We keep 10 kV overhead lines running, and we build our own field equipment. Our crews still strip and connect leads on live conductors by hand, from a raised bucket. We need a live-line maintenance robot on its own self-propelled carrier. It should do that work with two arms while the operator stands on the ground. Many poles stand in fields and narrow lanes that a truck can't enter.

One arm must be able to hold a lead while the other works. A lost radio link must stop everything, and the machine must come down safely with its engine dead. It works outdoors, in rain short of a storm.

This is a premium product: safety and uptime come before price, but we won't pay for dies or injection tools at this volume. Our shop is a steel fabricator with a machine shop. Large weldments are deburred and painted by hand.

| Need | Target or limit |
|---|---|
| Volume | 40 a year |
| Conductors | 50 to 240 mm², up to 29 mm over the insulation |
| Height of the line | 10 m |
| Outreach from the carrier's middle | 6 m |
| Each arm | 10 kg at 1300 mm |
| Insulation, carrier to line | IEC 61057, 45 kV for one minute |
| Creepage between a live tool and its arm | 220 mm at least |
| Ground taken while working | 5.5 x 5.5 m at most |
| Travelling size | 7.0 m long, 2.5 m wide at most |
| Loading ramp, under its own power | 15 degrees |
| Mass | 3500 kg at most |
| Arms' protection | IP54 |
| Tool mounting | ISO 9409-1-50-4-M6 |
| Our line clamps | 58 x 110 x 80 mm, 17 mm shear-head bolt |
| Our chargers | 48 V |

---

**What the brief turns into**

The robot with its tools comes to about 170 kg, so I design the bucket for 200 kg. Three cases size the machine: full reach to one side, an arm held level with 10 kg, and the drive up a ramp.

**1. Standing still: four legs, not weight**

On its tracks alone, 1.10 m over both, a 3040 kg machine tips at 3040 x 9.81 x 0.55 = 16 kN m. The boom needs more than twice that. Ballast would break the mass limit, and a truck can't reach the poles. So four legs swing out 55 degrees and put the feet 4.2 m apart. Tipping then takes 3040 x 9.81 x 2.09 = 62 kN m.

The legs swing by hand and lock with 20 mm plungers. A 90 mm cylinder presses each one down: 134 kN on a 0.27 m lever gives 36 kN m, against about 28 asked at the moment limit.

**2. Reaching 10 m and still fitting a trailer**

A two-section telescope as long as both booms (6.7 m) would be at least 3.3 m long when closed. I fold two booms over the turret instead, 2.6 m from knuckle to jib axis, and let the upper one extend 1600 mm. With the lower boom raised 45 degrees and the upper boom 75 degrees above level, the bucket's pivot stands at 1.85 + 2.05 + 6.85 - 0.16 = 10.6 m.

Left in line, the jib would make the machine about 7.8 m long. It therefore swings back along the booms and lies on a rest, which brings the length to 6.0 m.

**3. Boom strength and the moment limiter**

Fully out, the bucket's middle is 0.18 + 7.09 + 1.06 = 8.3 m from the slew axis, and the turret sees about 49 kN m. The lower boom is S355 tube, 215.9 x 177.8 x 7.94: 49e6 / 328e3 = 149 MPa. Its two 19 mm foot plates are 220 deep at the neck: 44e6 / 307e3 = 143 MPa.

The far foot would lift at about 44 kN m, so the controller stops the booms at 38, roughly 7 m out. Statically, the steel can take more than the ground footprint allows; fatigue at the welds is still to be worked out.

**4. Moving each carrier axis**

| Axis | Asked | Given |
|---|---|---|
| Lower boom, at 75 degrees | 44 kN m | 258 kN x 0.20 m = 52 |
| Upper boom, folded | 46 kN m | 323 kN x 0.167 m = 54 |
| Extension | 23 kN of pad drag | 50 kN out, 54 kN in |
| Slew, 5 degrees off level | 38 x sin 5° = 3.3 kN m | 6 |
| Jib swing, across a boom at 75 degrees, which the controller forbids | about 13.6 kN m | 16 |
| Levelling, at its weak end | 251 kg x 9.81 x 1.06 m = 2.6 kN m, more with the bracket's own weight and with arms stretched, both still to be summed | 65 kN x 0.064 m = 4.2 |
| Bucket turn, 5 degrees off level | 251 kg x 9.81 x 0.51 m x sin 5° = 0.11 kN m | 1.7 |
| Tracks, 15 degree ramp | 3040 x 9.81 x sin 15° = 7.7 kN | 2 x 900 / 0.15 = 12 kN |

- The extension cylinder's push is relieved at 100 bar. At 210 bar it would push 106 kN, close to its estimated buckling load of 109.
- The ten M16 ring bolts are the weaker of the swing drive's two sets, and grip 10 x 100 kN x 0.15 x 0.1285 m = 19 kN m. This needs bare, faced seats, so paint stays off them.
- The pump gives 14.4 l/min at 210 bar, or 5.0 kW, from a 6.8 kW diesel.

**5. Keeping the line's voltage off the carrier**

A steel jib would leave the insulation under the robot to the bucket, and the bucket's nylon takes up water. The jib itself is therefore the insulator, with 2020 mm between its steel sockets.

Phenolic laminate also takes up water, and it tracks, so I choose filament-wound epoxy glass, 161 x 212 with a 10 mm wall. The bucket's load puts about 11 kN m on it at the socket's mouth: 11e6 / 391e3 = 28 MPa. It is bonded into both sockets through a 2 mm resin gap, which takes up the tolerance of rolled tube. Four M12 bolts back up the bonds.

Only non-conductive hoses cross the jib. The robot has its own 48 V battery and talks by radio. A holeless HDPE liner separates the electronics from the bucket's mounting screws.

**6. Two arms from three joint sizes**

One arm has to hold a lead while the other works on it. Two six-axis arms stand on a welded aluminium pedestal whose branches lean out 45 degrees. Each reaches 612 + 572 + 116 = 1300 mm.

Six different joints would multiply patterns and spares. I use three sizes: large at J1 and J2, medium at J3, small in the wrist. Each is a hollow 100 to 1 strain wave reducer with a frameless motor, so cables run inside.

- J2: 4 N m x 100 x 0.75 = 300 N m for good, against about 286 with 10 kg held level. The reducer bears 433.
- J3: 1.9 x 75 = 142 N m, rated 140, against about 128. The reducer bears 204.
- J4: 10 kg in the gripper's fingers, 355 mm ahead of the flange, asks up to 10 x 9.81 x 0.46 = 45 N m with the tool level, plus a few for the tool itself. The motor gives 32 for good and 56 at its peak, so it holds that for short times only, and the brake pin takes over in longer holds.

A rigid pin brake could break teeth if power fails at speed. The pin instead catches a star wheel squeezed between a bronze ring and a wave spring. At J2 it slips at 4.9 N m, while the rated load asks 300 / 100 = 3.

**7. Tools that meet the conductor**

Every tool sits behind a 170 mm epoxy-glass insulator with six sheds: 170 + 6 x 35 = 380 mm of creepage. Each has its own battery and radio, so no wire bridges it.

The stripper must pass over an unbroken line, so its wheel has a 30 mm slot. That slot takes 36 degrees of the pitch circle, and two idlers 57 degrees apart keep one always in mesh. Vee jaws centre 16 to 30 mm conductors. Two nut runners each hold a line clamp in a nest with 0.5 mm a side. Two grippers complete the set.

**Making it at 40 a year**

- Carrier plates: laser-cut S355, welded. Loaded pin holes are drilled in line, and slewing seats faced, after welding, because welding moves them.
- Pivot pins: turned 42CrMo4, plated. The boom, leg-lift and levelling pivots run in PTFE-lined bushes that need no grease; king and foot pins run in plain holes.
- Joint housings: 480 a year in three sizes justify sand-casting patterns but not dies. A356, 4.5 mm barrel walls, bored in three set-ups.
- Caps, pods and nests: sintered PA12, with no tooling.
- Bucket and liner: rotationally moulded, in PA6 and HDPE. Shell: thermoformed ASA.
- Jib: wound to order by a specialist, then sawn, drilled and sealed here.
- Bought: cylinders, slew drives, tracks, engine, valves, reducers, motors, and electronics except the joints' driver boards.

**Assembly and service**

1. Weld and paint the chassis; fit engine, tank, valves, tracks and engine hood.
2. Pin on the legs; close the side hoods.
3. Fit slew drive, turret, rotary union and lower boom.
4. Nest the inner boom on its eight nylon pads; fit the energy chain and pin on the upper boom.
5. Bond the jib in a jig, hang it under the boom, add bracket and bucket.
6. Bench-test the joints, build the arms on the deck, lower the robot into the bucket and clamp its rim.
7. Proof-test the jib with its hoses in, and each tool insulator.

Hatches open on the override levers, hand pump and isolator. Track tension is set with a grease gun through a 60 mm window.

**Check against the brief**

- Volume: processes suit it; not costed.
- Conductors: the jaws take 16 to 30 mm over the insulation. If your 50 mm² line is thinner than that, it needs other jaws; please give its size. A 29 mm line has only 0.5 mm a side in the stripper wheel's slot, so getting it in is to be tested. The blade's depth is set by hand for each size.
- Height: met, 10.6 m at the bucket's pivot, before the arms reach up.
- Outreach: about 7 m at the moment limit; to be tested.
- Arm load: to be tested. The sums hold at 1300 mm, with 5% in hand at J2, if the tool is counted in the 10 kg and points up or down. That 5% rests on an assumed efficiency of 0.75. With the tool level, the wrist's motors are over their continuous rating and hold 10 kg for short times only. So the controller drops the brake pin of any wrist joint that stands still for 2 s with over 32 N m on it. Its star wheel slips at 0.7 N m, or 0.7 x 100 = 70 N m at the joint, against about 50 asked; the fingers may sink a few millimetres as the pin meets its tooth. To move on, the motor first lifts the load off the pin, within its 56 N m peak. With 10 kg on top of the stripper, J2 needs about 329 of its 330 N m peak, for short times only. That leaves nothing to speed up with. If the 5% proves false, J2 needs a stronger motor. If your 10 kg exclude the tool, which I have yet to ask, both J2 and J3 need one, as J3 would then hold about 150 N m against its rated 140.
- 45 kV: to be tested on every jib.
- Creepage: met, 380 mm.
- Ground: met, 4.6 x 4.6 m over the foot plates.
- Travelling size: about 6.0 x 2.2 m, arms folded; to be confirmed on the first machine.
- Ramp: 12 kN of pull leaves about 4 for the tracks' own drag, which isn't worked out yet, and the bucket should clear 21 degrees; to be tested. It must go straight up, as it tips sideways at about 17. Fields slope too, so the control box's tilt sensor stops the tracks at 10 degrees aside and then allows only the way back. From there the lower track would have to sink another 870 x (sin 17° - sin 10°) = 103 mm to tip the machine. The angle is to be confirmed by a tilt test, and may put some poles out of reach. That stays open until you tell me how steep your fields are; steeper ones need tracks set wider apart.
- Mass: the budget is 2650 kg, but the pieces add up to about 3040. That misses the budget and stays under 3500; to be weighed.
- IP54: sealed joints, to be tested. The bucket is vented and doesn't claim it.
- Rain and wind: not shown. The bucket's vents need a spray test, and wind on the raised booms must go into the moment limit.
- Tool mounting: met, four M6 on a 50 mm circle.
- Clamps: the 59 x 111 mm nest and 17 mm socket fit; the bolt's shear torque must be compared with the runner's 40 N m before release.
- 48 V charging: the robot's battery matches in voltage, but your chargers' end voltage must be checked against its lithium iron phosphate cells; missed for the tools. The crews' chargers can't fill the tools' 24 V packs, so these need a charger of their own. It must run off the robot's charging socket, so that the crews' chargers fill both: at 1.5 A a pack it would take 5 x 1.5 x 29.4 / 0.9 / 48 = 5.1 A, behind that outlet's 16 A fuse. It must work only on the ground, as its leads bridge the tools' insulators, and the booms must stay locked while a lead is in a tool. The tool pods and grippers still need a charging socket with a contact that reports the lead. Its place has to be worked out with their makers. The model that follows has neither this socket, nor the charger, nor the booms' lock, and I won't release the machine without all three.
- Lost link: meant to cut off carrier and tools and start braking the arms within 0.2 s; the arms may take 0.4 s more to stand; to be tested.
- Dead engine: a 12 V pump, a hand pump and override levers lower the booms; to be tested.
- Operator on the ground: radios, camera and scanners are drawn; the operator's console isn't in the model yet.

design.py (build123d, millimetres) builds the pieces and their assembly, and ends with product, the parts list, where each made piece names the folder of its shop programs. Part 1 of 7:

FILE: design.py
"""Live-line maintenance robot for 10 kV lines: two six-axis arms in an insulating bucket, on a tracked spider carrier."""
import functools
import math
from collections import defaultdict
from types import SimpleNamespace

from build123d import *

# Stock sheet and plate
T2, T3, T5, T6, T8, T10, T13, T16, T19, T25 = 1.9, 3.04, 4.76, 6.35, 7.94, 9.53, 12.7, 15.88, 19.05, 25.4
EDGE_BREAK = 0.3  # on all cut metal edges: chamfered on the deck; plates, hoods and tubes are too large to tumble, and are dressed by hand

# Metric screws: pitch, ISO 273 clearance, ISO 4762 head, ISO 4017 flats and head. All go in with threadlocker; M10 and over are grade 10.9
PITCH = {3: 0.5, 4: 0.7, 5: 0.8, 6: 1, 8: 1.25, 10: 1.5, 12: 1.75, 16: 2, 18: 1, 22: 1.5, 24: 1.5, 30: 1.5}
CLEAR = {3: 3.4, 4: 4.5, 5: 5.5, 6: 6.6, 8: 9, 10: 11, 12: 13.5, 16: 17.5}
HEAD = {3: 5.5, 4: 7, 5: 8.5, 6: 10, 8: 13, 10: 16, 12: 18, 16: 24}
HEXAGON = {8: (13, 5.3), 10: (16, 6.4), 12: (18, 7.5), 16: (24, 10)}
WASHER = 6.4, 12, 1.6  # ISO 7089, M6
SUNK = {4: 8.96, 5: 11.2}  # ISO 10642 heads
PANEL_HOLE = 22.3  # IEC 60947-5-1, 22 mm controls

S355, DC01, AL6061, AL5052, A356 = "structural steel S355", "steel DC01", "aluminium 6061-T6", "aluminium 5052-H32", "aluminium A356"
BLUE, WHITE, DARK, BLACK, YELLOW = "#2f72cc paint", "#f2f2f5 paint", "#2c2f38 paint", "#141416 paint", "#e8a61e paint"
X, Y, Z = Vector(1, 0, 0), Vector(0, 1, 0), Vector(0, 0, 1)


def polar(r, angle, centre=(0, 0)):
    return centre[0] + r * math.cos(math.radians(angle)), centre[1] + r * math.sin(math.radians(angle))


def ring_of(pcd, count, start=0):
    return [polar(pcd / 2, start + k * 360 / count) for k in range(count)]


def corners(a, b, centre=(0, 0)):
    return [(centre[0] + i * a, centre[1] + j * b) for i, j in ((1, 1), (-1, 1), (-1, -1), (1, -1))]


def swung(point, angle, about=(0, 0)):
    return polar(math.dist(point, about), math.degrees(math.atan2(point[1] - about[1], point[0] - about[0])) + angle, about)


# Pivots: pins run in PTFE-lined bushes, which need no grease. A pin that turns under load is locked by a welded flag and a screw, in holes that are
# drilled in line after welding; the others have a head and a DIN 471 circlip
PIN_UNDER, PIN_HOLE_OVER, PIN_HEAD, PIN_TAIL, PIN_END_PLAY = 0.1, 0.4, 4, 6, 0.4
FORK_PLAY = 2  # along a pin, where rolled tube sets the fork's width
CIRCLIP = {20: (19, 1.2), 30: (28.6, 1.5), 40: (37.5, 1.75)}  # DIN 471 groove diameter and ring thickness
PIN_FLAG = SimpleNamespace(name="Pin flag", t=T5, spigot=25, hub=22, reach=42, m=8, screw=16)
BOOM_FLAG = SimpleNamespace(name="Boom pin flag", t=T8, spigot=40, hub=33, reach=58, m=12, screw=20)
BOOM_PIN = 50
FLAGS = {30: PIN_FLAG, 35: PIN_FLAG, BOOM_PIN: BOOM_FLAG}
BUSH = {35: (39, 30, 38.1), BOOM_PIN: (55, 40, 50.8)}  # ISO 3547 outside diameter and length, and the bore of the tube that it is set in
RAM_VALVE = (175, 255)  # along a cylinder, from its base pin
WELD_GAP = 0.4  # round a boss in its hole

# Hatches over the override levers, hand pump, isolator, fuel filler and oil gauge, from the middle of the opening with y toward the hinge
HATCH, HATCH_LAP, HINGE_HALF, HINGE_AXIS = (265, 150), 10, 55, (88, T2 + 4)
DOOR_SCREWS, JAMB_SCREWS = [(x, 66) for x in (-40, 40)], [(x, 103) for x in (-40, 40)]

# Tracks
TRACK_Y, TRACK_Z, TRACK_WIDE = 435, 345, 230  # the tread passes 50 under the king pins, with what it carries
TRACK_PITCH, TRACK_LINKS, SPROCKET_TEETH = 72.5, 58, 13
CARCASS, GROUSER, GUIDE_Y, GUIDE_HIGH = 16, 16, (16, 40), 22
CORD_R = TRACK_PITCH * SPROCKET_TEETH / math.tau  # the track keeps its pitch at the cords, in the middle of the carcass
TRACK_R = CORD_R - CARCASS / 2
SPROCKET_X = 965
IDLER_X = SPROCKET_X - TRACK_PITCH * (TRACK_LINKS - SPROCKET_TEETH) / 2
TRACK_FRAME_GAP, TRACK_FRAME_Z, ROLLER_R, ROLLER_XS = 140, (TRACK_Z - 117, TRACK_Z + 112), 55, (-330, 150, 630)
ROLLERS = [(x, TRACK_Z - TRACK_R + ROLLER_R) for x in ROLLER_XS]
IDLER_SLACK, IDLER_AXLE, IDLER_FLATS, IDLER_PLAY = 25, 44, 30, 0.6  # the idler goes back by IDLER_SLACK; flats on its axle's ends run in the plates' slots
TENSIONER_SEAT, TENSIONER_END, TENSIONER_D, TENSIONER_ROD, TENSIONER_BOLTS = 220, 325, 56, 35, (-45, 45)  # from the idler's axis
BULKHEAD_X, NIPPLE_X, NIPPLE_SEAT, NIPPLE_WINDOW = IDLER_X + TENSIONER_SEAT, TENSIONER_END - 13, 25, 60
TRAVEL_CASE_PCD, TRAVEL_HUB_PCD, TRAVEL_MOTOR_D, TRAVEL_HUB_D = 175, 200, 140, 160
CROSS_XS, CROSS_Z = (-110, 410), TRACK_Z + 20
CROSS_BOLTS = corners(50, 55, (0, CROSS_Z))
CROSS_END = TRACK_Y - TRACK_FRAME_GAP / 2 - 2 * T13

# Chassis
CHASSIS_TOP, CHASSIS_FLOOR, CHASSIS_GAP, WAIST = 900, 590, 380, 245
CHASSIS_WEB = CHASSIS_TOP - T13 - CHASSIS_FLOOR
KING, EAR, CHASSIS_END = (880, 330), 75, 925
HIP_R, LOCK_R, LOCK_D, LOCK_THREAD, LOCK_STROKE, STOP_SCREW = 122, 95, 20, 30, 30, 12
LOCK_SPRING_Z, LOCK_HIGH, LOCK_THROUGH = (5, 60), 65, 12  # the plunger's tip stands LOCK_THROUGH under the quadrant
SWITCH_M, SWITCH_HIGH, SWITCH_GAP = 18, 32, 2
HOSE_PORTS, HOSE_PORT_D, HOSE_SLOT, SLEW_HOSES, LEG_HOSES = [(-280, 800), (130, 800)], 110, [(340, 825), (640, 825)], (370, -130), (730, 770)
HOOD_X, SHELF_Z, SHELF_EDGE, SHELF_BEND, HOOD_BEND = 690, 705, 470, 10, 6
SIDE_HOOD = [(SHELF_EDGE + T2, 665), (SHELF_EDGE + T2, 985), (402, 1055), (262, 1055), (262, 903)]
SHELF = [(SHELF_EDGE, 660), (SHELF_EDGE, SHELF_Z), (CHASSIS_GAP / 2 + T8, SHELF_Z)]
HOOD_SCREWS, HOOD_STOP, HOOD_KEY = [(x, 677) for x in (-600, 0, 600)], (265, 945), (345, 945)
SHELF_Y, SHELF_BOLTS = 365, (-570, -370, -170, 170, 370, 570)
TANK_NECKS, TANK_CAP = [(x, 332) for x in (430, 560)], 86  # the oil filler and the return filter open above the far hood
TRAY_X, TRAY_Y, TRAY_Z, NOSE_X = (-1535, -790), 235, 470, (-1540, -960)
TRAY = [(-TRAY_Y, CHASSIS_FLOOR - T13), (-TRAY_Y, TRAY_Z), (TRAY_Y, TRAY_Z), (TRAY_Y, CHASSIS_FLOOR - T13)]
ENGINE_HOOD = [(TRAY_Y + T2, 505), (TRAY_Y + T2, 905), (165, 1045), (-165, 1045), (-TRAY_Y - T2, 905), (-TRAY_Y - T2, 505)]
NOSE_SCREWS, ENGINE_BOLTS, EXHAUST = [(x, 545) for x in (-1480, -1250, -1020)], corners(90, 90, (-1290, 0)), (125, 890)
TAIL_PIPE, TAIL_PIPE_OUT = 36, 25  # it blows straight ahead, between the stowed legs
LAMP_AT, REEL_AT = (65, 780), (-120, 745)
SIDE_HATCHES = [Location(Plane((x, SHELF_EDGE + T2, 850), x_dir=-X, z_dir=Y)) for x in (-500, 520)]
FUEL_HATCH, STOP_AERIAL = Pos(-1335, -55, ENGINE_HOOD[2][1]), (-1040, 90, ENGINE_HOOD[2][1])
GUARD_X, GUARD_Y, GUARD_TUBE, BUFFER_Y, GUARD_BOLTS = -1610, (-190, 720), 76.2, 640, corners(25, 150, (-1480, 0))

# Legs
LEG_OUT, LEG_NARROW, LEG_RANGE = 55, 30, (-5, 75)  # degrees from fore and aft, and of lift
LEG_PIVOT, LEG_RAM_BASE, LEG_RAM_TIP = (190, 645), (140, 925), (940, 150)  # the tip counts from the pivot
LEG_TUBE, THIGH, SHIN, KNEE_ANGLE, HIP_GAP, HIP_BACK, HIP_FRONT = 101.6, 1080, 1030, 31, 115, -40, 85
THIGH_TUBE, SHIN_TUBE, THIGH_HEEL, SHIN_TOE = (LEG_TUBE, LEG_TUBE, T6), (LEG_TUBE, LEG_TUBE, T5), 55, 35
HIP_Z = (CHASSIS_FLOOR + 1 + T13, CHASSIS_TOP - 2 * T13 - 1)
WIDE_HOLE, SWITCH_TAB_Z = polar(LOCK_R, 180 - LEG_OUT), HIP_Z[1] - LOCK_THROUGH - SWITCH_GAP - T13  # the leg's switch turns with the hip, under this lock hole
LEG_LAMP_X, LAMP_LEAD = 55, (35, 740)  # along the knee's cover, and where its lead passes the hip's web
ANKLE = polar(SHIN, -KNEE_ANGLE, (THIGH, 0))
KNEE_BACK = [(1030, 175), swung((THIGH + 380, 40), -KNEE_ANGLE, (THIGH, 0))]
FOOT_D, FOOT_GAP, FOOT_HIGH = 380, LEG_TUBE + 2, LEG_PIVOT[1] + ANKLE[1]

# Slew drives: housing, ring and inner ring diameters, bolt circles, worm offset and ends
SLEW = SimpleNamespace(case=450, ring=428, inner=330, bore=230, high=110, m=16, base_bolts=ring_of(280, 12, 15), ring_bolts=ring_of(380, 12), worm=(235, -110, 150), sides=(1,), motor=145)
# Drawn to 100 kN each, with friction 0.15 on bare seats, the swing's base bolts grip 21 kN m and its ring bolts 19; the drive gives 16
SWING = SimpleNamespace(case=310, ring=290, inner=224, bore=130, high=108, m=16, base_bolts=ring_of(180, 16), worm=(152, -130, 110), sides=(1, -1), motor=190,
                        ring_bolts=[polar(128.5, side * angle) for side in (1, -1) for angle in (54, 72, 90, 108, 126)])
SLEW_RANGE, SEAT_DEEP, SEAT_PLAY = (-225, 225), 1.5, 0.5  # each ring lies in a seat that is faced after welding
SLEW_SEAT = CHASSIS_TOP - SEAT_DEEP
CLAMP_HOLE, CHASSIS_CLAMPS, TURRET_CLAMPS, SWING_CLAMPS, JIB_BOX_CLAMPS = 7, corners(260, 150), ring_of(240, 4, 45), ring_of(140, 4, 45), corners(140, 170)  # hold a plate while its seat is faced
SLEW_LAND, SWING_LAND = SLEW.inner - 10, SWING.inner - 16  # what is left standing inside the turning rings
SLEW_KEYHOLES, SLEW_KEYHOLE_D, SWING_KEYHOLES, SWING_KEYHOLE_D = SLEW.base_bolts[5:7], 30, ring_of(180, 2, 90), 20  # each base bolt turns under one, for the torque wrench
UNION_D, UNION_Z, UNION_FLANGE, UNION_SCREWS, UNION_ARM = 100, (-70, 170), (170, 12), ring_of(140, 4, 45), (-110, 0)

# Turret and booms, as (x, z)
TURRET_Z, TURRET_GAP, TURRET_FRONT, TURRET_STEP, TURRET_TOP = SLEW_SEAT + SLEW.high + T19 - SEAT_DEEP, 264, -445, 1565, 1925
BOOM_PIVOT, LIFT_BASE, LIFT_TIP, LOWER_RANGE = (-330, 1850), (150, 1110), (20, 1850), (0, 75)
LOWER_TUBE, LOWER_X, LOWER_Z = (215.9, 177.8, T8), (30, 2000), 2017  # 49 kN m gives 149 MPa
LOWER_LAP = 68  # of the side plates on its webs, each way from the middle
KNUCKLE, FOLD_BASE, FOLD_TIP, UPPER_RANGE = (2080, 2340), (1750, 2188), (800, 2232), (0, 120)
KNUCKLE_BACK = [(2120, LOWER_Z - LOWER_LAP), (2275, 2180)]
UPPER_TUBE, UPPER_X, UPPER_Z = (190.5, 254, T6), (-355, 2030), 2440
INNER_TUBE, INNER_X, EXTENSION = (152.4, 215.9, T6), (-670, 1890), 1600
EXTEND_BASE, EXTEND_TIP = (1960, UPPER_Z), (-430, UPPER_Z)
PAD_LONG, PAD_WIDE, PAD_THICK, PAD_SINK, PAD_SCREWS = 130, {"side pad": 200, "pad": 140}, 12.4, 9, (-35, 35)  # wide enough to bear beside the tubes' webs
PAD_PLUG, PAD_STOP = (24, 14), (12, 110)  # thread and length of a mouth pad's plugs, and the bars at each end of a heel pad
MOUTH_PAD_X, HEEL_PAD_X = UPPER_X[0] + 70, INNER_X[1] - 80
CHAIN_X, CHAIN_Y, CHAIN_HALF, CHAIN_R, CHAIN_LINK = (-340, 1450), (140, 205), 115, 90, (50, 35)  # the energy chain, on the far side, from the boom's axis
CHAIN_MIDDLE, CHAIN_FEET, PUSH_X, PUSH_SCREWS, BOOM_HOSES = sum(CHAIN_Y) / 2, corners(625, 45, (525, 0)), (-415, 1300), [(-390, y) for y in (-10, 40)], (-570, 10)
CHAIN_SLOT, CHAIN_RECESS = 3, 12  # the trough's rear feet are slotted CHAIN_SLOT each way, for the scatter of their spacing and for heat
VALVE_BOLTS, VALVE_HOOD_SCREWS = [(-130, 1350), (-60, 1180), (40, 1180)], [(-100, 1400), (60, 1400), (-20, 1130)]
TURRET_HOSES = (-90, 1270)
VALVE_DEEP, VALVE_HOOD_X, VALVE_HOOD_Z = 150, (-190, 120), (1100, 1435)
VALVE_FACE = -TURRET_GAP / 2 - T13 - VALVE_DEEP
VALVE_HOOD = [(-TURRET_GAP / 2 - T13 - 2, VALVE_HOOD_Z[1]), (VALVE_FACE - T2, VALVE_HOOD_Z[1]), (VALVE_FACE - T2, VALVE_HOOD_Z[0])]
VALVE_HATCH = Location(Plane((sum(VALVE_HOOD_X) / 2, VALVE_FACE - T2, 1275), x_dir=X, z_dir=-Y))
SENSOR_SCREWS, BOOM_SENSOR_X = (-30, 30), 1350
REST_X, REST_TUBE, REST_SWITCH_X, TURRET_SWITCH = 240, (177.8, 101.6, T5), 88, (-150, 1762)  # the upper boom's rest on the lower, and the switch of each boom
REST_Z = (LOWER_Z + LOWER_TUBE[1] / 2, UPPER_Z - UPPER_TUBE[1] / 2 - PAD_THICK - T8)

# Jib, along its own axis from the swing axis
SWING_X, JIB_ANGLE, JIB_DROOP, SWING_LIMIT = -520, 46, 3, 90
SWING_TOP = UPPER_Z - INNER_TUBE[1] / 2 - T25
SWING_SEAT = SWING_TOP + SEAT_DEEP - SWING.high
JIB_BOX_X, JIB_BOX_GAP, JIB_BOX_Z, JIB_ROOT = (-440, 165), 410, (1975, 2294), (165 + T13, 2105)
JIB_VALVE_BOLTS, JIB_WEB_X = [(-350, 0), (-350, 110)], -165
SOCKET, ROOT_SOCKET, TIP_SOCKET, JIB_X = (177.8, 228.6, T6), 560, (2580, 3100), (130, 3090)
COLLAR_X, BOND_GAP = (ROOT_SOCKET, 900), 2  # the gap takes up the rolled sockets' tolerance, and is injected with epoxy
JIB_WALL = 10
JIB_TUBE = (SOCKET[0] - 2 * (T6 + BOND_GAP), SOCKET[1] - 2 * (T6 + BOND_GAP), JIB_WALL, 22)
COLLAR_TUBE = (JIB_TUBE[0] + 40.4, JIB_TUBE[1] + 40.4, 20, JIB_TUBE[3] + 20.2)
ROOT_BOLTS, TIP_BOLTS, JIB_HOSE_X = (250, 430), (2880, 3040), 2960
JIB_COVER, JIB_COVER_SCREWS = (-250, 160, 2085, 2290), [(x, z) for x in (-235, -45, 145) for z in (2100, 2275)]

# To travel, the jib folds back along the booms' far side and lies on a rest
STOW_ANGLE, STOW_EXTENSION, STOW_LIFT = 15, 600, 3  # off the booms' line; the telescope takes the jib box clear of the turret, and the upper boom lifts the jib over the rest
JIB_REST_X, JIB_REST = 385, (100, 170)
JIB_REST_R = (JIB_REST_X - SWING_X + STOW_EXTENSION) / math.cos(math.radians(STOW_ANGLE))
JIB_REST_Y = polar(JIB_REST_R, STOW_ANGLE)[1]
JIB_REST_Z = JIB_ROOT[1] - (JIB_REST_R - JIB_ROOT[0]) * math.tan(math.radians(JIB_DROOP)) - JIB_TUBE[1] / 2 - 1

# Levelling bracket, from its pivot
LEVEL_PIVOT, LEVEL_RANGE, BRACKET_GAP, BRACKET_BEND, DOUBLER_D = (2886, 1722), (-75, 10), 216, 6, 120
LEVEL_BASE, LEVEL_TIP = (110, -670), (-110, 85)
BRACKET_BACK, BRACKET_FRONT = [(-115, -60), (-65, -540), (45, -757)], [(270, -757), (215, -370)]
TURN_X, TURN_Z, TURN_RANGE, NOSE_Z, TURN_FOOT = 540, (-405, -72), (-80, 80), (-365, -118), 72
TURN_FOOT_BOLTS, TURN_BOLTS, TIP_VALVE_BOLTS = corners(70, 70, (0, -240)), ring_of(80, 6), [(305, -50), (305, 50)]
RAIL, RAIL_X, RAIL_Y, RAIL_Z, RAIL_BOLTS = 50.8, 184, 205, (-712, 22), (-660, -320, -20)


def ram_size(bore, rod, pin, widths, base, tip, about=None, span=(0, 0), stroke=None, fitted="", nose=12, valve=28, push_bar=210, pull_bar=210, bottoms=False):
    """A cylinder that turns tip about a pivot through span, with 4 mm to spare at each end unless it bottoms. Its forces are those of the pump's 210 bar, or of its own relief valve."""
    lengths = [math.dist(base, swung(tip, angle, about)) for angle in span] if about else [math.dist(base, tip)]
    closed = math.floor(min(lengths) - 4) if about and not bottoms else lengths[0]
    stroke = stroke or 5 * math.ceil((max(lengths) + 4 - closed) / 5)
    return SimpleNamespace(bore=bore, rod=rod, pin=pin, widths=widths, closed=closed, stroke=stroke, tube=round(1.15 * bore + 1), nose=nose, valve=valve, floor=pin + 4 + 0.3 * bore,
                           push=round(push_bar / 10 * math.pi * bore**2 / 4, -3), pull=round(pull_bar / 10 * math.pi * (bore**2 - rod**2) / 4, -3),
                           name=f"hydraulic cylinder {bore}/{rod} x {stroke}, 250 bar, cross tube ends with PTFE-lined bushes for {pin} mm pins, with load-holding valve{fitted}")


LEG_RAM_EYE = (LEG_PIVOT[0] + LEG_RAM_TIP[0], LEG_PIVOT[1] + LEG_RAM_TIP[1])
LEG_RAM = ram_size(90, 50, 35, (HIP_GAP - 1, LEG_TUBE - FORK_PLAY), LEG_RAM_BASE, LEG_RAM_EYE, LEG_PIVOT, LEG_RANGE, fitted=" and pressure switch", nose=28)
LIFT_RAM = ram_size(140, 63, BOOM_PIN, (TURRET_GAP - 1, LOWER_TUBE[0] - FORK_PLAY), LIFT_BASE, LIFT_TIP, BOOM_PIVOT, LOWER_RANGE, bottoms=True)  # closed, it is the lower boom's rest
FOLD_RAM = ram_size(140, 63, BOOM_PIN, (LOWER_TUBE[0] - FORK_PLAY, UPPER_TUBE[0] - FORK_PLAY), FOLD_BASE, FOLD_TIP, KNUCKLE, [-a for a in UPPER_RANGE], pull_bar=100,
                    fitted=", 100 bar relief on the rod side and two pressure transducers")  # it draws the upper boom down on its rest, and its holding valve locks it there
EXTEND_RAM = ram_size(80, 56, 30, [tube[0] - 2 * (T6 + FORK_PLAY) for tube in (UPPER_TUBE, INNER_TUBE)], EXTEND_BASE, EXTEND_TIP, stroke=EXTENSION, valve=20, push_bar=100,
                      fitted=", 100 bar relief on the piston side and length transducer")  # pushes 50 kN, pulls 54 and buckles at 109
LEVEL_RAM = ram_size(63, 35, 30, (BRACKET_GAP - 1, SOCKET[0] - FORK_PLAY), LEVEL_TIP, LEVEL_BASE, (0, 0), LEVEL_RANGE)

# Pins: diameter and grip. Bosses: pin, outside diameter and length
PINS = {"King pin": (40, CHASSIS_TOP - CHASSIS_FLOOR + T13), "Hip pin": (35, HIP_GAP + 2 * T10), "Knee pin": (35, LEG_TUBE + 2 * T10), "Foot pin": (20, FOOT_GAP + 2 * T8),
        "Turret pin": (BOOM_PIN, TURRET_GAP + 2 * T13), "Lower boom pin": (BOOM_PIN, LOWER_TUBE[0] + 2 * T19), "Knuckle pin": (BOOM_PIN, LOWER_TUBE[0] + 2 * T19),
        "Upper boom pin": (BOOM_PIN, UPPER_TUBE[0] + 2 * T19), "Extension base pin": (30, UPPER_TUBE[0] + 2 * T10), "Extension rod pin": (30, INNER_TUBE[0]),
        "Level pin": (35, BRACKET_GAP + 2 * (T6 + T13)), "Level base pin": (30, BRACKET_GAP + 2 * T6), "Level rod pin": (30, SOCKET[0] + 2 * T10)}
CLIPPED = {"King pin": PIN_END_PLAY, "Foot pin": PIN_END_PLAY, "Extension base pin": 2 * PIN_END_PLAY, "Extension rod pin": 2 * PIN_END_PLAY}  # end play under the circlip
FLAG_WAYS = {LEG_PIVOT: 135, LEG_RAM_BASE: -90, LEG_RAM_TIP: -60, LEG_RAM_EYE: -60, BOOM_PIVOT: -90, LIFT_BASE: 180, LIFT_TIP: 45, KNUCKLE: -90, FOLD_BASE: -30, FOLD_TIP: 90,
             (0, 0): -90, LEVEL_BASE: 90, LEVEL_TIP: 60}  # the way that each pin's flag points
BOSSES = {"Leg boss": (35, 47.625, HIP_GAP - 1), "Lower boom boss": (BOOM_PIN, 76.2, TURRET_GAP - 1), "Upper boom boss": (BOOM_PIN, 76.2, LOWER_TUBE[0] - FORK_PLAY),
          "Level boss": (35, 63.5, BRACKET_GAP - 1)}

# Bucket and deck, from the middle of the bucket's rim: x ahead, y to the left
BUCKET, BUCKET_FLOOR, BUCKET_DEEP, BUCKET_WALL, BUCKET_R, RIM, RIM_Z = (280, 310), (255, 285), 950, 8, 45, (30, 48), 178  # the rim stands RIM_Z over the levelling pivot
HORN = [(-290, BUCKET[1] + RIM[0]), (-430, 290), (-430, 230), (-BUCKET[0] - RIM[0], 190)]  # of the rim, one at each rear corner
LINER_WALL, LINER_GAP = 4, 2
BUCKET_BOLTS = [(y, z - RIM_Z) for y in (-RAIL_Y, RAIL_Y) for z in RAIL_BOLTS]
DECK_X, DECK_Y, DECK_TAB, DECK_LOBE, POCKET_DEEP = (-400, 380), (350, 400), 175, 105, 7
POCKETS = [(*xs, *sorted(side * y for y in ys)) for side in (-1, 1) for ys, columns in (
    ((250, 315), ((-290, -197), (-167, -15), (15, 167), (197, 290))), ((115, 205), ((-290, -197), (-167, -15), (15, 167), (197, 290))),
    ((12, 90), ((-290, -197), (85, 167), (197, 290)))) for xs in columns]
DECK_WINDOW, DECK_GLANDS, DECK_PORTS = (-150, -35, -192, -128), [(x, -142) for x in (45, 90, 135)], [(x, -185) for x in (45, 90, 135)]
CLAMP_AT, CLAMP_SCREWS, CLAMP_LONG = (215, 365), (-20, 20), 70
HANGER_SCREWS, HANGER_Y, HANGER_X, SHELF_LEVELS = corners(182, 226), 250, 205, (-280, -630)
HANGER, HANGER_BEND, BRACKET_R = [(HANGER_Y, SHELF_LEVELS[1] - 20), (HANGER_Y, 0), (HANGER_Y - 45, 0)], 5, 10
BRACE_WIDE, SOCKET_WAY, DRIVER_WAY = 55, 24, 14  # and the holes in the shelves that a socket and a driver pass
SHELL_X, SHELL_Y, SHELL_HIGH, SHELL_WALL, SHELL_SCREWS = (-240, 300), 335, 85, 3, corners(182, 325)
POD_AT, POD, POD_EAR, POD_VENT, POST_X, POST_SCREWS, POST_HIGH = (-322, 285), (70, 88, 150), 99, (0, 92), -425, ring_of(100, 3, 60), 258
POST_TUBE, POST_SEAM, POST_BORE, POST_LEAD = (70, 76), 70, 52, 120  # heights count from the deck's top
POD_LEADS, POD_SOCKET_Z, GROMMETS, GROMMET_HOLE = (-277, 240), 45, [(215, 215), (215, -215), (-120, -160)], 14
AIR_INLETS, FAN_AT, FAN_HIGH, COAMING = [(-294, -260, 212, 322), (-294, -260, -322, -212)], (91, 160), 25, (-164, 163, -206, -114)
FAN_SCREWS = corners(35.75, 35.75, FAN_AT)
SCANNER_X, SCANNER_SCREWS, SCANNER_BRACKET = 305, [(-22, 358), (22, 358)], [(345, 0), (400, 0), (400, 85), (505, 60)]
MAGAZINE_AT, MAGAZINE_EAR = (340, 120), 72
RACK_X, RACK_Y, RACK_SCREWS = (314, 1040), 235, [(x, side * y) for x, y in ((330, 85), (364, 155)) for side in (-1, 1)]
DOCKS, FRONT_DOCKS, DOCK_D, DOCK_THROAT, DOCK_LIFT = [(x, side * 165) for x in (540, 800) for side in (1, -1)], [(980, y) for y in (-110, 110)], 61, 44, 18
DOCK_PIN, DOCK_PIN_R, RACK_RIB, RACK_RIB_Y = (8, 13), 38, (345, 900, 60), 105
DOCK_PINS = [polar(DOCK_PIN_R, angle + turn, dock) for docks, angle in ((DOCKS, 0), (FRONT_DOCKS, 90)) for dock in docks for turn in (0, 180)]
ELECTRONICS = {"Arm controller": (0, [(0, -170), (0, 170)], 120), "Computer": (0, [(100, 0)], 60), "Main controller": (0, [(-100, 0)], 60),
               "Robot battery": (1, [(0, -85)], 120), "Cooler": (1, [(0, 160)], 138)}  # shelf, places and half the span of its two screws
CASES = {"Arm controller": (300, 140, 140, 8, 3), "Computer": (180, 170, 90, 10, 4), "Main controller": (180, 170, 80, 0, 4),
         "Robot battery": (360, 300, 200, 0, 2), "Cooler": (300, 130, 200, 7, 2)}  # length, width, height, fins and sockets

# Pedestal, from the deck's top
PEDESTAL_X, PEDESTAL_FOOT, SPIGOT_D, COLUMN_X, COLUMN_Y, COLUMN_HIGH = -60, (125, 105), 70, (96, 82), 65, 390
SHELL_WINDOW, SHELL_CORNER = (PEDESTAL_X - PEDESTAL_FOOT[0] - 2, PEDESTAL_X + PEDESTAL_FOOT[0] + 2, -PEDESTAL_FOOT[1] - 2, PEDESTAL_FOOT[1] + 2), 40
PEDESTAL_SCREWS = corners(107, 85) + [(110, 0), (-110, 0)]  # all clear of the branches, for a straight driver
COLUMN_LEAN = math.degrees(math.atan2(COLUMN_X[0] - COLUMN_X[1], COLUMN_HIGH))
BRANCH_Z, BRANCH_ANGLE, BRANCH_LONG, BRANCH_D, RIB, RIB_SPAN = 285, 45, 125, 139.7, (28, 165), 72
ARM_BASE_D, ARM_BOLTS, ARM_DOWELS, BASE_DOWEL = 190, ring_of(170, 4, 45), ring_of(170, 2), (7.97, 8.02)
BASE_RIM, BASE_FOOT, BASE_POCKETS, BASE_POCKET_D = 28, 14, ring_of(184.4, 4, 45), 30

# Arms
SHOULDER_HIGH, UPPER_ARM, FOREARM, TOOL_REACH = 127, 612, 572, 92
WIDE_SOCKET = SimpleNamespace(d=101.6, outside=112, deep=21, m=5, screw=12, angles=range(30, 360, 60))
NARROW_SOCKET = SimpleNamespace(d=76.2, outside=86, deep=13, m=4, screw=10, angles=range(45, 360, 90))
SOCKET_PLAY, CAST_WALL, CAST_STOCK, SEAT_RING, SEAL_GAP, GASKET, BOARD, SLEEVE_WALL = 0.05, 4.5, 2, 12, 1, (2, 1.5), 1.6, 3
BLEND, LEAD_ANGLE, TUBE_WALL, SPIGOT_WALL, PLUG_LONG, GLUE_GAP = 5, 90, 2.4, 6, 25, 0.3
SLEEVE_PLAY, COLLAR_WALL, COLLAR_LONG = 0.4, 5, 10
ELBOW_R, ELBOW_LONG, ELBOW_STUB, ELBOW_PORT = 56, 112, (65, 86), 44
ELBOW_MOUTH, ELBOW_CAP, ELBOW_SCREWS, CAP_BLUE = 84, 11, ring_of(93, 3, 60), "#2f66c8 plastic"
TOOL_FACE, TOOL_RECESS, TOOL_BOLTS, TOOL_DOWEL, TOOL_DOWEL_D = 63, 31.5, ring_of(50, 4, 67.5), polar(25, 112.5), 6  # ISO 9409-1-50-4-M6
POSES = {"left": (132, 90, 160, 0, 15, 25), "right": (75, -90, -160, -40, 40, 0)}


def joint_size(name, **sizes):
    """One size of arm joint. z runs toward the output from the reducer's seat, and the stub looks along x."""
    j = SimpleNamespace(name=name, **sizes)
    j.stack_top = j.input_z - 5
    j.web = j.stack_top - j.stack - j.winding - 1.5
    j.bearing_top, j.lead_z = j.web - 1.5, j.web + (j.winding + 1.5) / 2
    j.recess = j.bearing_top - j.bearing[2]
    j.star_top = j.recess - 4.5
    j.spring_z = j.star_top - T2 - SPRING_FITTED
    j.shaft_end, j.hub_z = j.spring_z - 1.5, j.spring_z - 3.5
    j.rim = j.star_top - T2 - 16
    j.tail = j.rim - 6.5
    j.floor = j.output_z + j.disc + 3
    j.star_r, j.can_d, j.tube, j.board_hole = j.bearing[0] / 2 + 7, j.body - 1, (j.tube_d - 4, j.tube_d), j.tube_d - 3
    j.gap_r = (j.can_d / 2 + j.r - CAST_WALL) / 2
    j.ring_r = j.input_pcd / 2 + HEAD[j.input_m] / 2 + 0.5
    j.ring_seat = j.ring_r + 1
    j.flange_screws, j.output_screws = ring_of(j.flange_pcd, j.count, 180 / j.count), ring_of(j.output_pcd, j.output_count, 180 / j.output_count)
    j.input_screws, j.can_screws, j.cap_screws = ring_of(j.input_pcd, 3), ring_of(j.can_pcd, 3), ring_of(j.can_pcd, 3, 60)
    j.reducer = f"hollow high-torque strain wave reducer size {j.size}, 100 to 1, {j.gear_peak} N m repeated peak, bore {j.bore}, with crossed roller output bearing and motor face"
    j.motor = f"frameless servo motor kit {j.stator} x {j.stack}, 48 V, {j.torque} N m continuous, {j.constant} N m/A"
    j.peak_amps = math.ceil(j.peak / (REDUCTION * EFFICIENCY * j.constant))
    j.spring_d = inside, outside = j.bearing[0] + 1, j.bearing[0] + 1 + 2 * SPRING_WIDE
    j.preload = STEEL_MODULUS * SPRING_WIDE * j.spring_t**3 * j.waves**4 * (j.spring_free - SPRING_FITTED) / (2.4 * (inside + SPRING_WIDE) ** 3) * outside / inside
    j.spring = f"closed wave spring {inside} x {outside:g} x {j.spring_t:g}, {j.waves} waves, free height {j.spring_free}, {round(j.preload, -1):g} N at {SPRING_FITTED}"
    j.bearing_name = "sealed thin ring ball bearing {} x {} x {}".format(*j.bearing)
    j.encoder = f"dual magnetic absolute encoder {j.size}: two rings and a reader, 19 bit"
    return j


# Inside the joints. Level with 10 kg, J2 holds 286 N m and J3 128; the motors give 300 and 140 for good, and the controller allows the peaks
REDUCTION, EFFICIENCY, LEAD_GROOVES = 100, 0.75, (7.938, 5.556)  # grooves for the motor's and the brake's leads
SPRING_WIDE, SPRING_FITTED, STEEL_MODULUS = 3.5, 1.6, 206000  # the brakes' wave springs press with 380, 260 and 110 N, at 1040, 1070 and 930 MPa
LARGE = joint_size("Large", r=77, socket=WIDE_SOCKET, stub=(-40, 107), port=44, cable=6, disc=4, size=32, flange=147, flange_t=11, flange_pcd=132, flange_m=5, count=6, body=115, depth=32.5,
                   output_z=25, output_d=97, output_pcd=72, output_m=6, output_count=12, shaft=44, bore=36, tube_d=31.75, input_z=-39.5, input_d=54, input_pcd=45, input_m=4,
                   stator=100, stack=25, winding=6, gap_d=75, rotor=62, torque=4, constant=0.26, wire=2.2, lead_hole=7, bearing=(60, 78, 10), can_pcd=107, can_m=4,
                   tube_seat=30, spring_t=1, waves=4, spring_free=2.8, gear_peak=433, rated=300, peak=330, speed=120)
MEDIUM = joint_size("Medium", r=61, socket=WIDE_SOCKET, stub=(-38, 88), port=40, cable=6, disc=4, size=25, flange=115, flange_t=9, flange_pcd=102, flange_m=4, count=6, body=90, depth=27.5,
                    output_z=21, output_d=76, output_pcd=57, output_m=5, output_count=12, shaft=35, bore=24, tube_d=22.225, input_z=-33.5, input_d=42, input_pcd=29.5, input_m=3,
                    stator=70, stack=27, winding=5, gap_d=51, rotor=40, torque=1.9, constant=0.185, wire=1.9, lead_hole=6, bearing=(35, 47, 7), can_pcd=80, can_m=4,
                    tube_seat=21, spring_t=0.85, waves=3, spring_free=2.5, gear_peak=204, rated=140, peak=170, speed=180)
SMALL = joint_size("Small", r=51, socket=NARROW_SOCKET, stub=(-28, 66), port=26, cable=5, disc=3, size=20, flange=95, flange_t=8, flange_pcd=84, flange_m=4, count=4, body=74, depth=25.5,
                   output_z=19, output_d=62, output_pcd=46, output_m=5, output_count=4, shaft=26, bore=16, tube_d=14.287, input_z=-31.5, input_d=34, input_pcd=23, input_m=3,
                   stator=60, stack=10, winding=4.5, gap_d=43, rotor=33, torque=0.5, constant=0.15, wire=1.3, lead_hole=4.5, bearing=(30, 42, 7), can_pcd=66, can_m=3,
                   tube_seat=13, spring_t=0.55, waves=3, spring_free=2.5, gear_peak=107, rated=32, peak=56, speed=180)
SOLENOID_D, SOLENOID_ANGLE, BRAKE_STROKE, CAP_HIGH, CAP_SCREW = 8, 30, 3, 24.5, 25
UPPER_ARM_FREE, FOREARM_FREE = UPPER_ARM - LARGE.stub[1] - MEDIUM.stub[1], FOREARM - ELBOW_STUB[1] - SMALL.stub[1]
BASE_FACE = LARGE.stub[0] + SHOULDER_HIGH
TOOL_FACE_Z = SMALL.stub[0] + TOOL_REACH

# Tools, from the tool flange's face
CHANGER, CHANGER_STUD, INSULATOR_LONG, SHEDS = (20, 28, 44), 32, 170, 6
LOCK_BALLS, LOCK_BALL_D, LOCK_RACE = [(*spot, CHANGER[0] + 7) for spot in ring_of(26.2, 6)], 5, (15.7, CHANGER[0] + 5.4)
CHANGER_PINS, CHANGER_PIN_LONG = [(polar(24, 22.5), 6), (polar(24, 202.5), 5)], 7  # unlike, so that a tool goes on one way only
TOOL_Z = CHANGER[2] + INSULATOR_LONG
MODULE, WHEEL_TEETH, IDLER_TEETH, PINION_TEETH, BACKLASH, GEAR_WIDE, IDLER_ANGLE = 2, 48, 16, 18, 0.2, 20, 28.3
STRIP_IDLER = polar(MODULE * (WHEEL_TEETH + IDLER_TEETH) / 2, IDLER_ANGLE - 90)
STRIP_PINION = (0, STRIP_IDLER[1] - math.sqrt((MODULE * (IDLER_TEETH + PINION_TEETH) / 2) ** 2 - STRIP_IDLER[0] ** 2))
WIRE_SLOT, HUB_D, HUB_LONG, STRIP_GAP, STRIP_FOOT, STRIP_BASE = 30, 70, 7, 20.4, -140, 25
STRIP_SCREWS, STRIP_MOTOR_SCREWS = [(x, STRIP_FOOT + 12.5) for x in (-35, 35)], (-17.5, 17.5)
KEYWAY = 3, 5.4  # DIN 6885 key 3 x 3 on an 8 mm shaft
HUB_PLAY, PIN_SEAT = 0.25, 7.97
CORE_R, BLADE_SET = 9.4, 5.3  # drawn set for 240 mm2; the holder slides in to 50 mm2 and is clamped
BLADE_EDGE, BLADE_BEVEL, BLADE_TILT, BLADE_SCREWS = [(8, 0), (1, 0), (-8, -10)], 25, 20, (-23, -33)  # an edge that lifts the strip, behind a slanted one on the jaws' side that parts it
HOLDER_HIGH, HOLDER_SCREWS, HOLDER_SLOT = 18, [(-23, 5), (-23, 18)], (5.6, 2.7)
VICE_HALF, VICE_Y, VICE_Z, VICE_SCREWS, VICE_STROKE, VICE_PINION_R = 54, -63, (-81, -55), [(x, -72) for x in (-42, 42)], 15, 5
VEE_OPEN, VEE_SEAT, VEE_HALF, VEE_LONG, VEE_SCREWS = 16, -51, 14, 36, [(28, y) for y in (-8, 8)]  # 120 degree vees centre 16 to 30 mm over the insulation
RUNNER_Y, RUNNER_HIGH, RUNNER_DECK, RUNNER_SCREWS, RUNNER_POD = 75, 110, 100, [(-32, 0), (32, 0)], [(x, 70) for x in (-35, 35)]
RUNNER_FRAME = [(-RUNNER_Y, RUNNER_HIGH), (-RUNNER_Y, 0), (RUNNER_Y, 0), (RUNNER_Y, RUNNER_HIGH)]
CLAMP, NEST_HIGH, NEST_FLOOR, NEST_SCREWS = (29, 55), 56, 43, [(0, -46), (0, 46)]  # half the line clamp's width and length
GRIP_HIGH, JAW_X, JAW_TRAVEL, FINGER_SCREWS = 85, 42, 60, (-15, 15)

# Hoses and cables
HOSE, SUCTION, JIB_HOSE, STARTER_LEAD, LEAD, ARM_CABLE, WRIST_CABLE, TOOL_LEAD, BEND_RATIO = 13, 22, 10, 10, 6, 6, 5, 4, 4
AXIAL_PLUG_ANGLE = 210


# ---------------------------------------------------------------- Parts list

PIECES, TAPPED = {}, [[]]


def listed(name, entry, density=None):
    def wrap(make):
        @functools.cache
        def build():
            TAPPED.append([])
            part = make()
            if threads := TAPPED.pop():
                entry["threads"] = threads
            if density:
                entry["grams"] = round(part.volume * density / 1000, 1)
            return part
        PIECES[name] = entry
        return build
    return wrap


def made(name, material, finish, **more):
    return listed(name, {"folder": name.lower().replace(" ", "_"), "material": material, "finish": finish, **more})


def bought(name, sold_as, material, finish, grams=None, **more):
    """Without grams, the piece weighs what its shape does in steel."""
    return listed(name, {"bought": sold_as, "material": material, "finish": finish, "grams": grams, **more}, None if grams else 7.85)


# ---------------------------------------------------------------- Sketches

def at_x(spots, x):
    return [(x, u, v) for u, v in spots]


def at_y(spots, y):
    return [(u, y, v) for u, v in spots]


def at_z(spots, z):
    return [(u, v, z) for u, v in spots]


def around(centre, r):
    """A circle that an outline wraps; a hollow one if r is negative."""
    return (*centre, r, True)


def outline(*nodes):
    """A flat shape, counter-clockwise through corners (x, y), rounded corners (x, y, r) and around() circles."""
    right = lambda heading: Vector(math.sin(heading), -math.cos(heading))
    spots, wraps = [Vector(n[0], n[1]) for n in nodes], [n[2] if len(n) == 4 else 0 for n in nodes]
    headings = []
    for k, spot in enumerate(spots):
        step, shrink = spots[(k + 1) % len(nodes)] - spot, wraps[k] - wraps[(k + 1) % len(nodes)]
        headings.append(math.atan2(step.Y, step.X) + math.asin(shrink / step.length))
    turns = []
    for k, (node, centre, r) in enumerate(zip(nodes, spots, wraps)):
        come, turn = headings[k - 1], (headings[k] - headings[k - 1]) % math.tau
        turn -= math.tau * (r < 0 or not r and turn > math.pi)
        if len(node) == 3:
            r = math.copysign(node[2], turn)
            centre -= right(come + math.pi / 2) * r * math.tan(turn / 2) + right(come) * r
        turns.append([centre + right(come + turn * f) * r for f in (0, 0.5, 1)])
    edges = []
    for bend, following in zip(turns, turns[1:] + turns[:1]):
        if (bend[0] - bend[1]).length > 1e-5:
            edges.append(Edge.make_three_point_arc(*bend))
        if (bend[2] - following[0]).length > 1e-5:
            edges.append(Edge.make_line(bend[2], following[0]))
    return Face(Wire(edges))


def oblong(x0, x1, y0, y1, r=0):
    return outline((x0, y0, r), (x1, y0, r), (x1, y1, r), (x0, y1, r))


def slot(a, b, width):
    return outline(around(a, width / 2), around(b, width / 2))


def mirrored(*half):
    """The nodes of an outline that is symmetric about the x axis, from those above it."""
    return [*half, *((n[0], -n[1], *n[2:]) for n in reversed(half))]


def inset(line, t):
    """An open line of corners, moved t to its left."""
    lefts = [Vector(a[1] - b[1], b[0] - a[0]).normalized() for a, b in zip(line, line[1:])]
    moves = [(a + b) * (t / (1 + a.dot(b))) for a, b in zip(lefts[:1] + lefts, lefts + lefts[-1:])]
    return [(p[0] + m.X, p[1] + m.Y) for p, m in zip(line, moves)]


def strip(line, t, r):
    """The section of a bent sheet that lies to the left of line, with inside radius r."""
    inner = inset(line, t)
    lefts = [(b[0] - a[0]) * (c[1] - b[1]) > (b[1] - a[1]) * (c[0] - b[0]) for a, b, c in zip(line, line[1:], line[2:])]
    near = [(*p, r + t * left) for p, left in zip(line[1:-1], lefts)]
    far = [(*p, r + t * (not left)) for p, left in zip(inner[1:-1], lefts)]
    return outline(line[0], *near, line[-1], inner[-1], *far[::-1], inner[0])


def profile(*nodes):
    """Half of a round piece's section, to revolve about z: corners (r, z), or (r, z, chamfer)."""
    spots, points = [Vector(n[0], 0, n[1]) for n in nodes], []
    for k, (node, spot) in enumerate(zip(nodes, spots)):
        points += [spot + (other - spot).normalized() * node[2] for other in (spots[k - 1], spots[(k + 1) % len(spots)])] if node[2:] else [spot]
    return Face(Wire.make_polygon(points))


def sleeve(inner, outer, z0, z1, edge=0):
    """The profile of a plain ring, by its diameters."""
    broken = (edge,) if edge else ()
    return profile((inner / 2, z0, *broken), (outer / 2, z0, *broken), (outer / 2, z1, *broken), (inner / 2, z1, *broken))


def hollow_section(wide, high, wall, r=None):
    """A box tube's section across x."""
    r = r or 2 * wall
    hole = oblong(wall - wide / 2, wide / 2 - wall, wall - high / 2, high / 2 - wall, r - wall)
    return Plane.YZ * Face(oblong(-wide / 2, wide / 2, -high / 2, high / 2, r).outer_wire(), [hole.outer_wire()])


# ---------------------------------------------------------------- Features, added to the piece that is being built

def facing(spot, out):
    return Location(Plane(Vector(*spot), z_dir=out))


def holes(spots, d, depth=None, out=Z):
    """Holes that enter at spots, on a face that looks along out; right through if no depth is given."""
    with Locations(*(facing(spot, out) for spot in spots)):
        Cylinder(d / 2, depth or 2000, align=(Align.CENTER, Align.CENTER, Align.MAX if depth else Align.CENTER), mode=Mode.SUBTRACT)


def note_thread(spot, way, m, length, male=False):
    TAPPED[-1].append({"male": male, "d": m, "pitch": PITCH[m], "from": list(Vector(*spot)), "to": list(Vector(*spot) + way * length)})


def tapped(spots, m, depth, out=Z, blind=False):
    holes(spots, m, depth, out)
    if blind:
        holes(spots, m - PITCH[m], depth + 3 * PITCH[m], out)
    for spot in spots:
        note_thread(spot, -out, m, depth)


def posts(spots, d, length, way=Z):
    with Locations(*(facing(spot, way) for spot in spots)):
        Cylinder(d / 2, length, align=(Align.CENTER, Align.CENTER, Align.MIN))


def block(x0, x1, y0, y1, z0, z1, r=0, mode=Mode.ADD):
    extrude(oblong(x0, x1, y0, y1, r).moved(Pos(0, 0, z0)), z1 - z0, dir=Z, mode=mode)


def windows(*shapes):
    extrude(list(shapes), 1000, dir=Z, both=True, mode=Mode.SUBTRACT)


def mitre(x, angle, keep):
    """A saw cut through the x axis whose top leans toward +x."""
    split(bisect_by=Plane((x, 0, 0), z_dir=(math.cos(math.radians(angle)), 0, -math.sin(math.radians(angle)))), keep=keep)

# ---------------------------------------------------------------- Fasteners

@functools.cache
def screw(standard, m, length):
    with BuildPart() as part:
        tip = (0, -length), (m / 2, -length, min(0.12 * m, 0.6))
        if standard == "ISO4762":
            revolve(profile(*tip, (m / 2, 0), (HEAD[m] / 2, 0), (HEAD[m] / 2, m, 0.09 * m), (0, m)))
        elif standard == "ISO7380":
            revolve(profile(*tip, (m / 2, 0), (0.88 * m, 0), (0.88 * m, 0.1 * m), (0.72 * m, 0.37 * m), (0.42 * m, 0.55 * m), (0, 0.55 * m)))
        elif standard == "ISO10642":
            revolve(profile(*tip, (m / 2, (m - SUNK[m]) / 2), (SUNK[m] / 2, 0), (0, 0)))
        else:
            revolve(profile(*tip, (m / 2, 0), (0, 0)))
        top = part.part.bounding_box().max.Z
        with BuildSketch(Plane.XY.offset(top)):
            RegularPolygon({"ISO4017": HEXAGON.get(m, (0,))[0], "ISO4762": 0.8 * m}.get(standard, 0.62 * m) / 2, 6, major_radius=False)
        if standard == "ISO4017":
            extrude(amount=HEXAGON[m][1])
        else:
            extrude(amount=-0.42 * m, mode=Mode.SUBTRACT)
    return part.part


def nut(m, high):
    with BuildPart() as part:
        with BuildSketch():
            RegularPolygon(HEXAGON[m][0] / 2, 6, major_radius=False)
            Circle(m / 2, mode=Mode.SUBTRACT)
        extrude(amount=high)
    return part.part


@listed("Nut M8", {"bought": "ISO4032 M8"})
def make_nut_m8():
    return nut(8, 6.8)


@listed("Nut M12", {"bought": "ISO4032 M12"})
def make_nut_m12():
    return nut(12, 10.8)


@listed("Washer M6", {"bought": "ISO7089 M6"})
def make_washer_m6():
    with BuildPart() as washer:
        revolve(sleeve(*WASHER[:2], 0, WASHER[2]))
    return washer.part


@bought("Stop button", "compact mushroom stop switch with M12 socket, 22 mm mount, two forced-break contacts", "pa6", "red plastic", 56)
def make_stop_button():
    with BuildPart() as button:
        revolve(profile((0, -42), (9.5, -42), (9.5, -13), (11, -13), (11, 0), (15, 0), (15, 22), (20, 22), (20, 39, 6), (0, 39)))
        note_thread((0, 0, -13), Z, 22, 13, male=True)
    return button.part


@bought("Panel nut", "panel nut M22 x 1.5", "pa6", "grey plastic", 4)
def make_panel_nut():
    with BuildPart() as nut:
        with BuildSketch():
            RegularPolygon(13.5, 6, major_radius=False)
        extrude(amount=6)
        tapped([(0, 0, 6)], 22, 6)
    return nut.part


# ---------------------------------------------------------------- Pivots and cylinders

def pin(name):
    d, grip = PINS[name]
    r = (d - PIN_UNDER) / 2
    with BuildPart() as part:
        if name in CLIPPED:
            (groove, t), seat = CIRCLIP[d], -grip - CLIPPED[name]
            revolve(profile((0, seat - PIN_TAIL), (r, seat - PIN_TAIL, 1), (r, seat - t - 0.1), (groove / 2, seat - t - 0.1), (groove / 2, seat), (r, seat),
                            (r, 0), (d / 2 + 3, 0), (d / 2 + 3, PIN_HEAD, 1), (0, PIN_HEAD)))
        else:
            spigot, top = (FLAGS[d].spigot - WELD_GAP) / 2, FLAGS[d].t + PIN_HEAD
            revolve(profile((0, -grip - PIN_TAIL), (r, -grip - PIN_TAIL, 2), (r, 0), (spigot, 0), (spigot, top, 1), (0, top)))
    return part.part


def pin_flag(flag):
    with BuildPart() as plate:
        extrude(outline(around((0, 0), flag.hub), around((flag.reach, 0), 1.5 * flag.m)), flag.t)
        holes([(0, 0)], flag.spigot)
        holes([(flag.reach, 0)], CLEAR[flag.m])
    return plate.part


@made("Pin flag", S355, "zinc steel")
def make_pin_flag():
    return pin_flag(PIN_FLAG)


@made("Boom pin flag", S355, "zinc steel")
def make_boom_pin_flag():
    return pin_flag(BOOM_FLAG)


@made("King pin", "alloy steel 42CrMo4", "zinc steel")
def make_king_pin():
    return pin("King pin")


@made("Hip pin", "alloy steel 42CrMo4", "zinc steel")
def make_hip_pin():
    return pin("Hip pin")


@made("Knee pin", "alloy steel 42CrMo4", "zinc steel")
def make_knee_pin():
    return pin("Knee pin")


@made("Foot pin", "alloy steel 42CrMo4", "zinc steel")
def make_foot_pin():
    return pin("Foot pin")


@made("Turret pin", "alloy steel 42CrMo4", "zinc steel")
def make_turret_pin():
    return pin("Turret pin")


@made("Lower boom pin", "alloy steel 42CrMo4", "zinc steel")
def make_lower_boom_pin():
    return pin("Lower boom pin")


@made("Knuckle pin", "alloy steel 42CrMo4", "zinc steel")
def make_knuckle_pin():
    return pin("Knuckle pin")


@made("Upper boom pin", "alloy steel 42CrMo4", "zinc steel")
def make_upper_boom_pin():
    return pin("Upper boom pin")


@made("Extension base pin", "alloy steel 42CrMo4", "zinc steel")
def make_extension_base_pin():
    return pin("Extension base pin")


@made("Extension rod pin", "alloy steel 42CrMo4", "zinc steel")
def make_extension_rod_pin():
    return pin("Extension rod pin")


@made("Level pin", "alloy steel 42CrMo4", "zinc steel")
def make_level_pin():
    return pin("Level pin")


@made("Level base pin", "alloy steel 42CrMo4", "zinc steel")
def make_level_base_pin():
    return pin("Level base pin")


@made("Level rod pin", "alloy steel 42CrMo4", "zinc steel")
def make_level_rod_pin():
    return pin("Level rod pin")


def boss(name):
    d, outside, length = BOSSES[name]
    seat, deep, bore = BUSH[d]
    with BuildPart() as part:
        revolve(profile(*mirrored((outside / 2, length / 2, 1), (seat / 2, length / 2, 0.8), (seat / 2, length / 2 - deep - 1), (bore / 2, length / 2 - deep - 1))))
    return part.part


@made("Leg boss", S355, BLUE)
def make_leg_boss():
    return boss("Leg boss")


@made("Lower boom boss", S355, BLUE)
def make_lower_boom_boss():
    return boss("Lower boom boss")


@made("Upper boom boss", S355, BLUE)
def make_upper_boom_boss():
    return boss("Upper boom boss")


@made("Level boss", S355, WHITE)
def make_level_boss():
    return boss("Level boss")


def bush(d):
    with BuildPart() as part:
        revolve(sleeve(d, BUSH[d][0], -BUSH[d][1], 0, 0.4))
    return part.part


@bought("Bush 35", "PTFE-lined plain bush ISO 3547 35 x 39 x 30", "mild steel strip with sintered bronze and PTFE lining", "tin-plated steel")
def make_bush_35():
    return bush(35)


@bought("Bush 50", "PTFE-lined plain bush ISO 3547 50 x 55 x 40", "mild steel strip with sintered bronze and PTFE lining", "tin-plated steel")
def make_bush_50():
    return bush(BOOM_PIN)


def circlip(d):
    groove, t = CIRCLIP[d]
    with BuildPart() as ring:
        with BuildSketch():
            with Locations((0, 0.02 * d)):
                Circle(groove / 2 + 0.09 * d)
            with Locations((0, -groove / 2)):
                RectangleRounded(0.42 * d, 0.3 * d, 1)
            Circle(groove / 2, mode=Mode.SUBTRACT)
            Rectangle(0.14 * d, d, align=(Align.CENTER, Align.MAX), mode=Mode.SUBTRACT)
        extrude(amount=t)
        holes([(side * 0.14 * d, -groove / 2 - 0.06 * d) for side in (-1, 1)], 0.07 * d)
    return ring.part


@bought("Circlip 20", "shaft circlip DIN 471 20 x 1.2, groove 19 x 1.3", "spring steel", "blackened spring steel", flexible=True)
def make_circlip_20():
    return circlip(20)


@bought("Circlip 30", "shaft circlip DIN 471 30 x 1.5, groove 28.6 x 1.6", "spring steel", "blackened spring steel", flexible=True)
def make_circlip_30():
    return circlip(30)


@bought("Circlip 40", "shaft circlip DIN 471 40 x 1.75, groove 37.5 x 1.85", "spring steel", "blackened spring steel", flexible=True)
def make_circlip_40():
    return circlip(40)


def pin_holes(spots, d):
    holes(spots, d + PIN_HOLE_OVER)


def pin_seats(spots, d, t):
    """The holes of flagged pins in a plate t thick, each with the thread for its flag's screw."""
    holes(spots, d)
    tapped([(*polar(FLAGS[d].reach, FLAG_WAYS[spot], spot), t) for spot in spots], FLAGS[d].m, t)


def boss_hole(spot, name, out=Z):
    holes([spot], round(BOSSES[name][1] + WELD_GAP, 1), out=out)


def barrel(ram):
    neck = ram.pin + 4
    front, stop = ram.closed - neck - ram.nose, ram.floor + 0.8 * ram.bore + ram.stroke
    with BuildPart() as part:
        revolve(profile((0, neck), (ram.tube / 2, neck, 3), (ram.tube / 2, front, 3), (0, front)).moved(Rot(0, 90, 0)), Axis.X)
        holes([(ram.floor, 0, 0)], ram.bore, stop - ram.floor, -X)
        if front - stop > 150:
            holes([(stop + 20, 0, 0)], ram.bore, front - stop - 80, -X)  # the room behind the piston's stop
        holes([(front, 0, 0)], ram.rod + 0.1, front - ram.floor, X)
        posts([(0, -ram.widths[0] / 2, 0)], 2 * ram.pin, ram.widths[0], Y)
        block(0, neck + 1, -0.4 * ram.bore, 0.4 * ram.bore, -0.7 * ram.pin, 0.7 * ram.pin)
        block(*RAM_VALVE, ram.bore / 2 + 1, ram.tube / 2 + ram.valve, -22, 22, 3)  # load-holding valve
        holes([(0, 0, 0)], ram.pin + 0.1, out=Y)
    return part.part


def piston_rod(ram):
    with BuildPart() as part:
        posts([(ram.floor, 0, 0)], ram.bore - 0.1, 0.8 * ram.bore, X)
        posts([(ram.floor, 0, 0)], ram.rod, ram.closed - ram.floor - ram.pin / 2 - 2, X)
        posts([(ram.closed, -ram.widths[1] / 2, 0)], 2 * ram.pin, ram.widths[1], Y)
        holes([(ram.closed, 0, 0)], ram.pin + 0.1, out=Y)
    return part.part


@bought("Leg barrel", LEG_RAM.name, "steel", DARK)
def make_leg_barrel():
    return barrel(LEG_RAM)


@bought("Lift barrel", LIFT_RAM.name, "steel", DARK)
def make_lift_barrel():
    return barrel(LIFT_RAM)


@bought("Fold barrel", FOLD_RAM.name, "steel", DARK)
def make_fold_barrel():
    return barrel(FOLD_RAM)


@bought("Extension barrel", EXTEND_RAM.name, "steel", DARK)
def make_extension_barrel():
    return barrel(EXTEND_RAM)


@bought("Level barrel", LEVEL_RAM.name, "steel", DARK)
def make_level_barrel():
    return barrel(LEVEL_RAM)


@bought("Leg rod", LEG_RAM.name, "steel, hard chromed", "chrome")
def make_leg_rod():
    return piston_rod(LEG_RAM)


@bought("Lift rod", LIFT_RAM.name, "steel, hard chromed", "chrome")
def make_lift_rod():
    return piston_rod(LIFT_RAM)


@bought("Fold rod", FOLD_RAM.name, "steel, hard chromed", "chrome")
def make_fold_rod():
    return piston_rod(FOLD_RAM)


@bought("Extension rod", EXTEND_RAM.name, "steel, hard chromed", "chrome")
def make_extension_rod():
    return piston_rod(EXTEND_RAM)


@bought("Level rod", LEVEL_RAM.name, "steel, hard chromed", "chrome")
def make_level_rod():
    return piston_rod(LEVEL_RAM)


def slew_case(size):
    offset, start, end = size.worm
    with BuildPart() as case:
        revolve(profile((size.bore / 2, 0), (size.case / 2, 0), (size.case / 2, 80, 4), (size.ring / 2 + 1, 80), (size.ring / 2 + 1, 14), (size.inner / 2, 14), (size.inner / 2, 64), (size.bore / 2, 64)))
        for x in (side * offset for side in size.sides):
            posts([(x, start, 50)], 92, end - start, Y)  # worm
            block(x - 44, x + 44, start - 18, start, 6, 94, 4)
            posts([(x, start - size.motor, 50)], 82, size.motor, Y)  # orbit motor
        revolve(sleeve(size.inner, size.ring + 2, 14, size.high), mode=Mode.SUBTRACT)
        holes(size.base_bolts, CLEAR[size.m])
    return case.part


def slew_ring(size):
    with BuildPart() as ring:
        revolve(sleeve(size.inner + 0.4, size.ring, 14.3, size.high, 1))
        tapped(at_z(size.ring_bolts, size.high), size.m, 2 * size.m)
    return ring.part


SLEW_UNIT = "slew drive 14 inch: slewing ring, self-locking worm gearbox 85 to 1, hydraulic motor and encoder, 8 kN m"
SWING_UNIT = "heavy dual-worm slew drive 9 inch: slewing ring, self-locking worm gearbox 62 to 1, two hydraulic motors and encoder, 16 kN m, tilting moment 34 kN m"


@bought("Slew case", SLEW_UNIT, "cast steel", DARK, 41000)
def make_slew_case():
    return slew_case(SLEW)


@bought("Swing case", SWING_UNIT, "cast steel", DARK, 44000)
def make_swing_case():
    return slew_case(SWING)


@bought("Slew ring", SLEW_UNIT, "alloy steel", "grey steel", 30000)
def make_slew_ring():
    return slew_ring(SLEW)
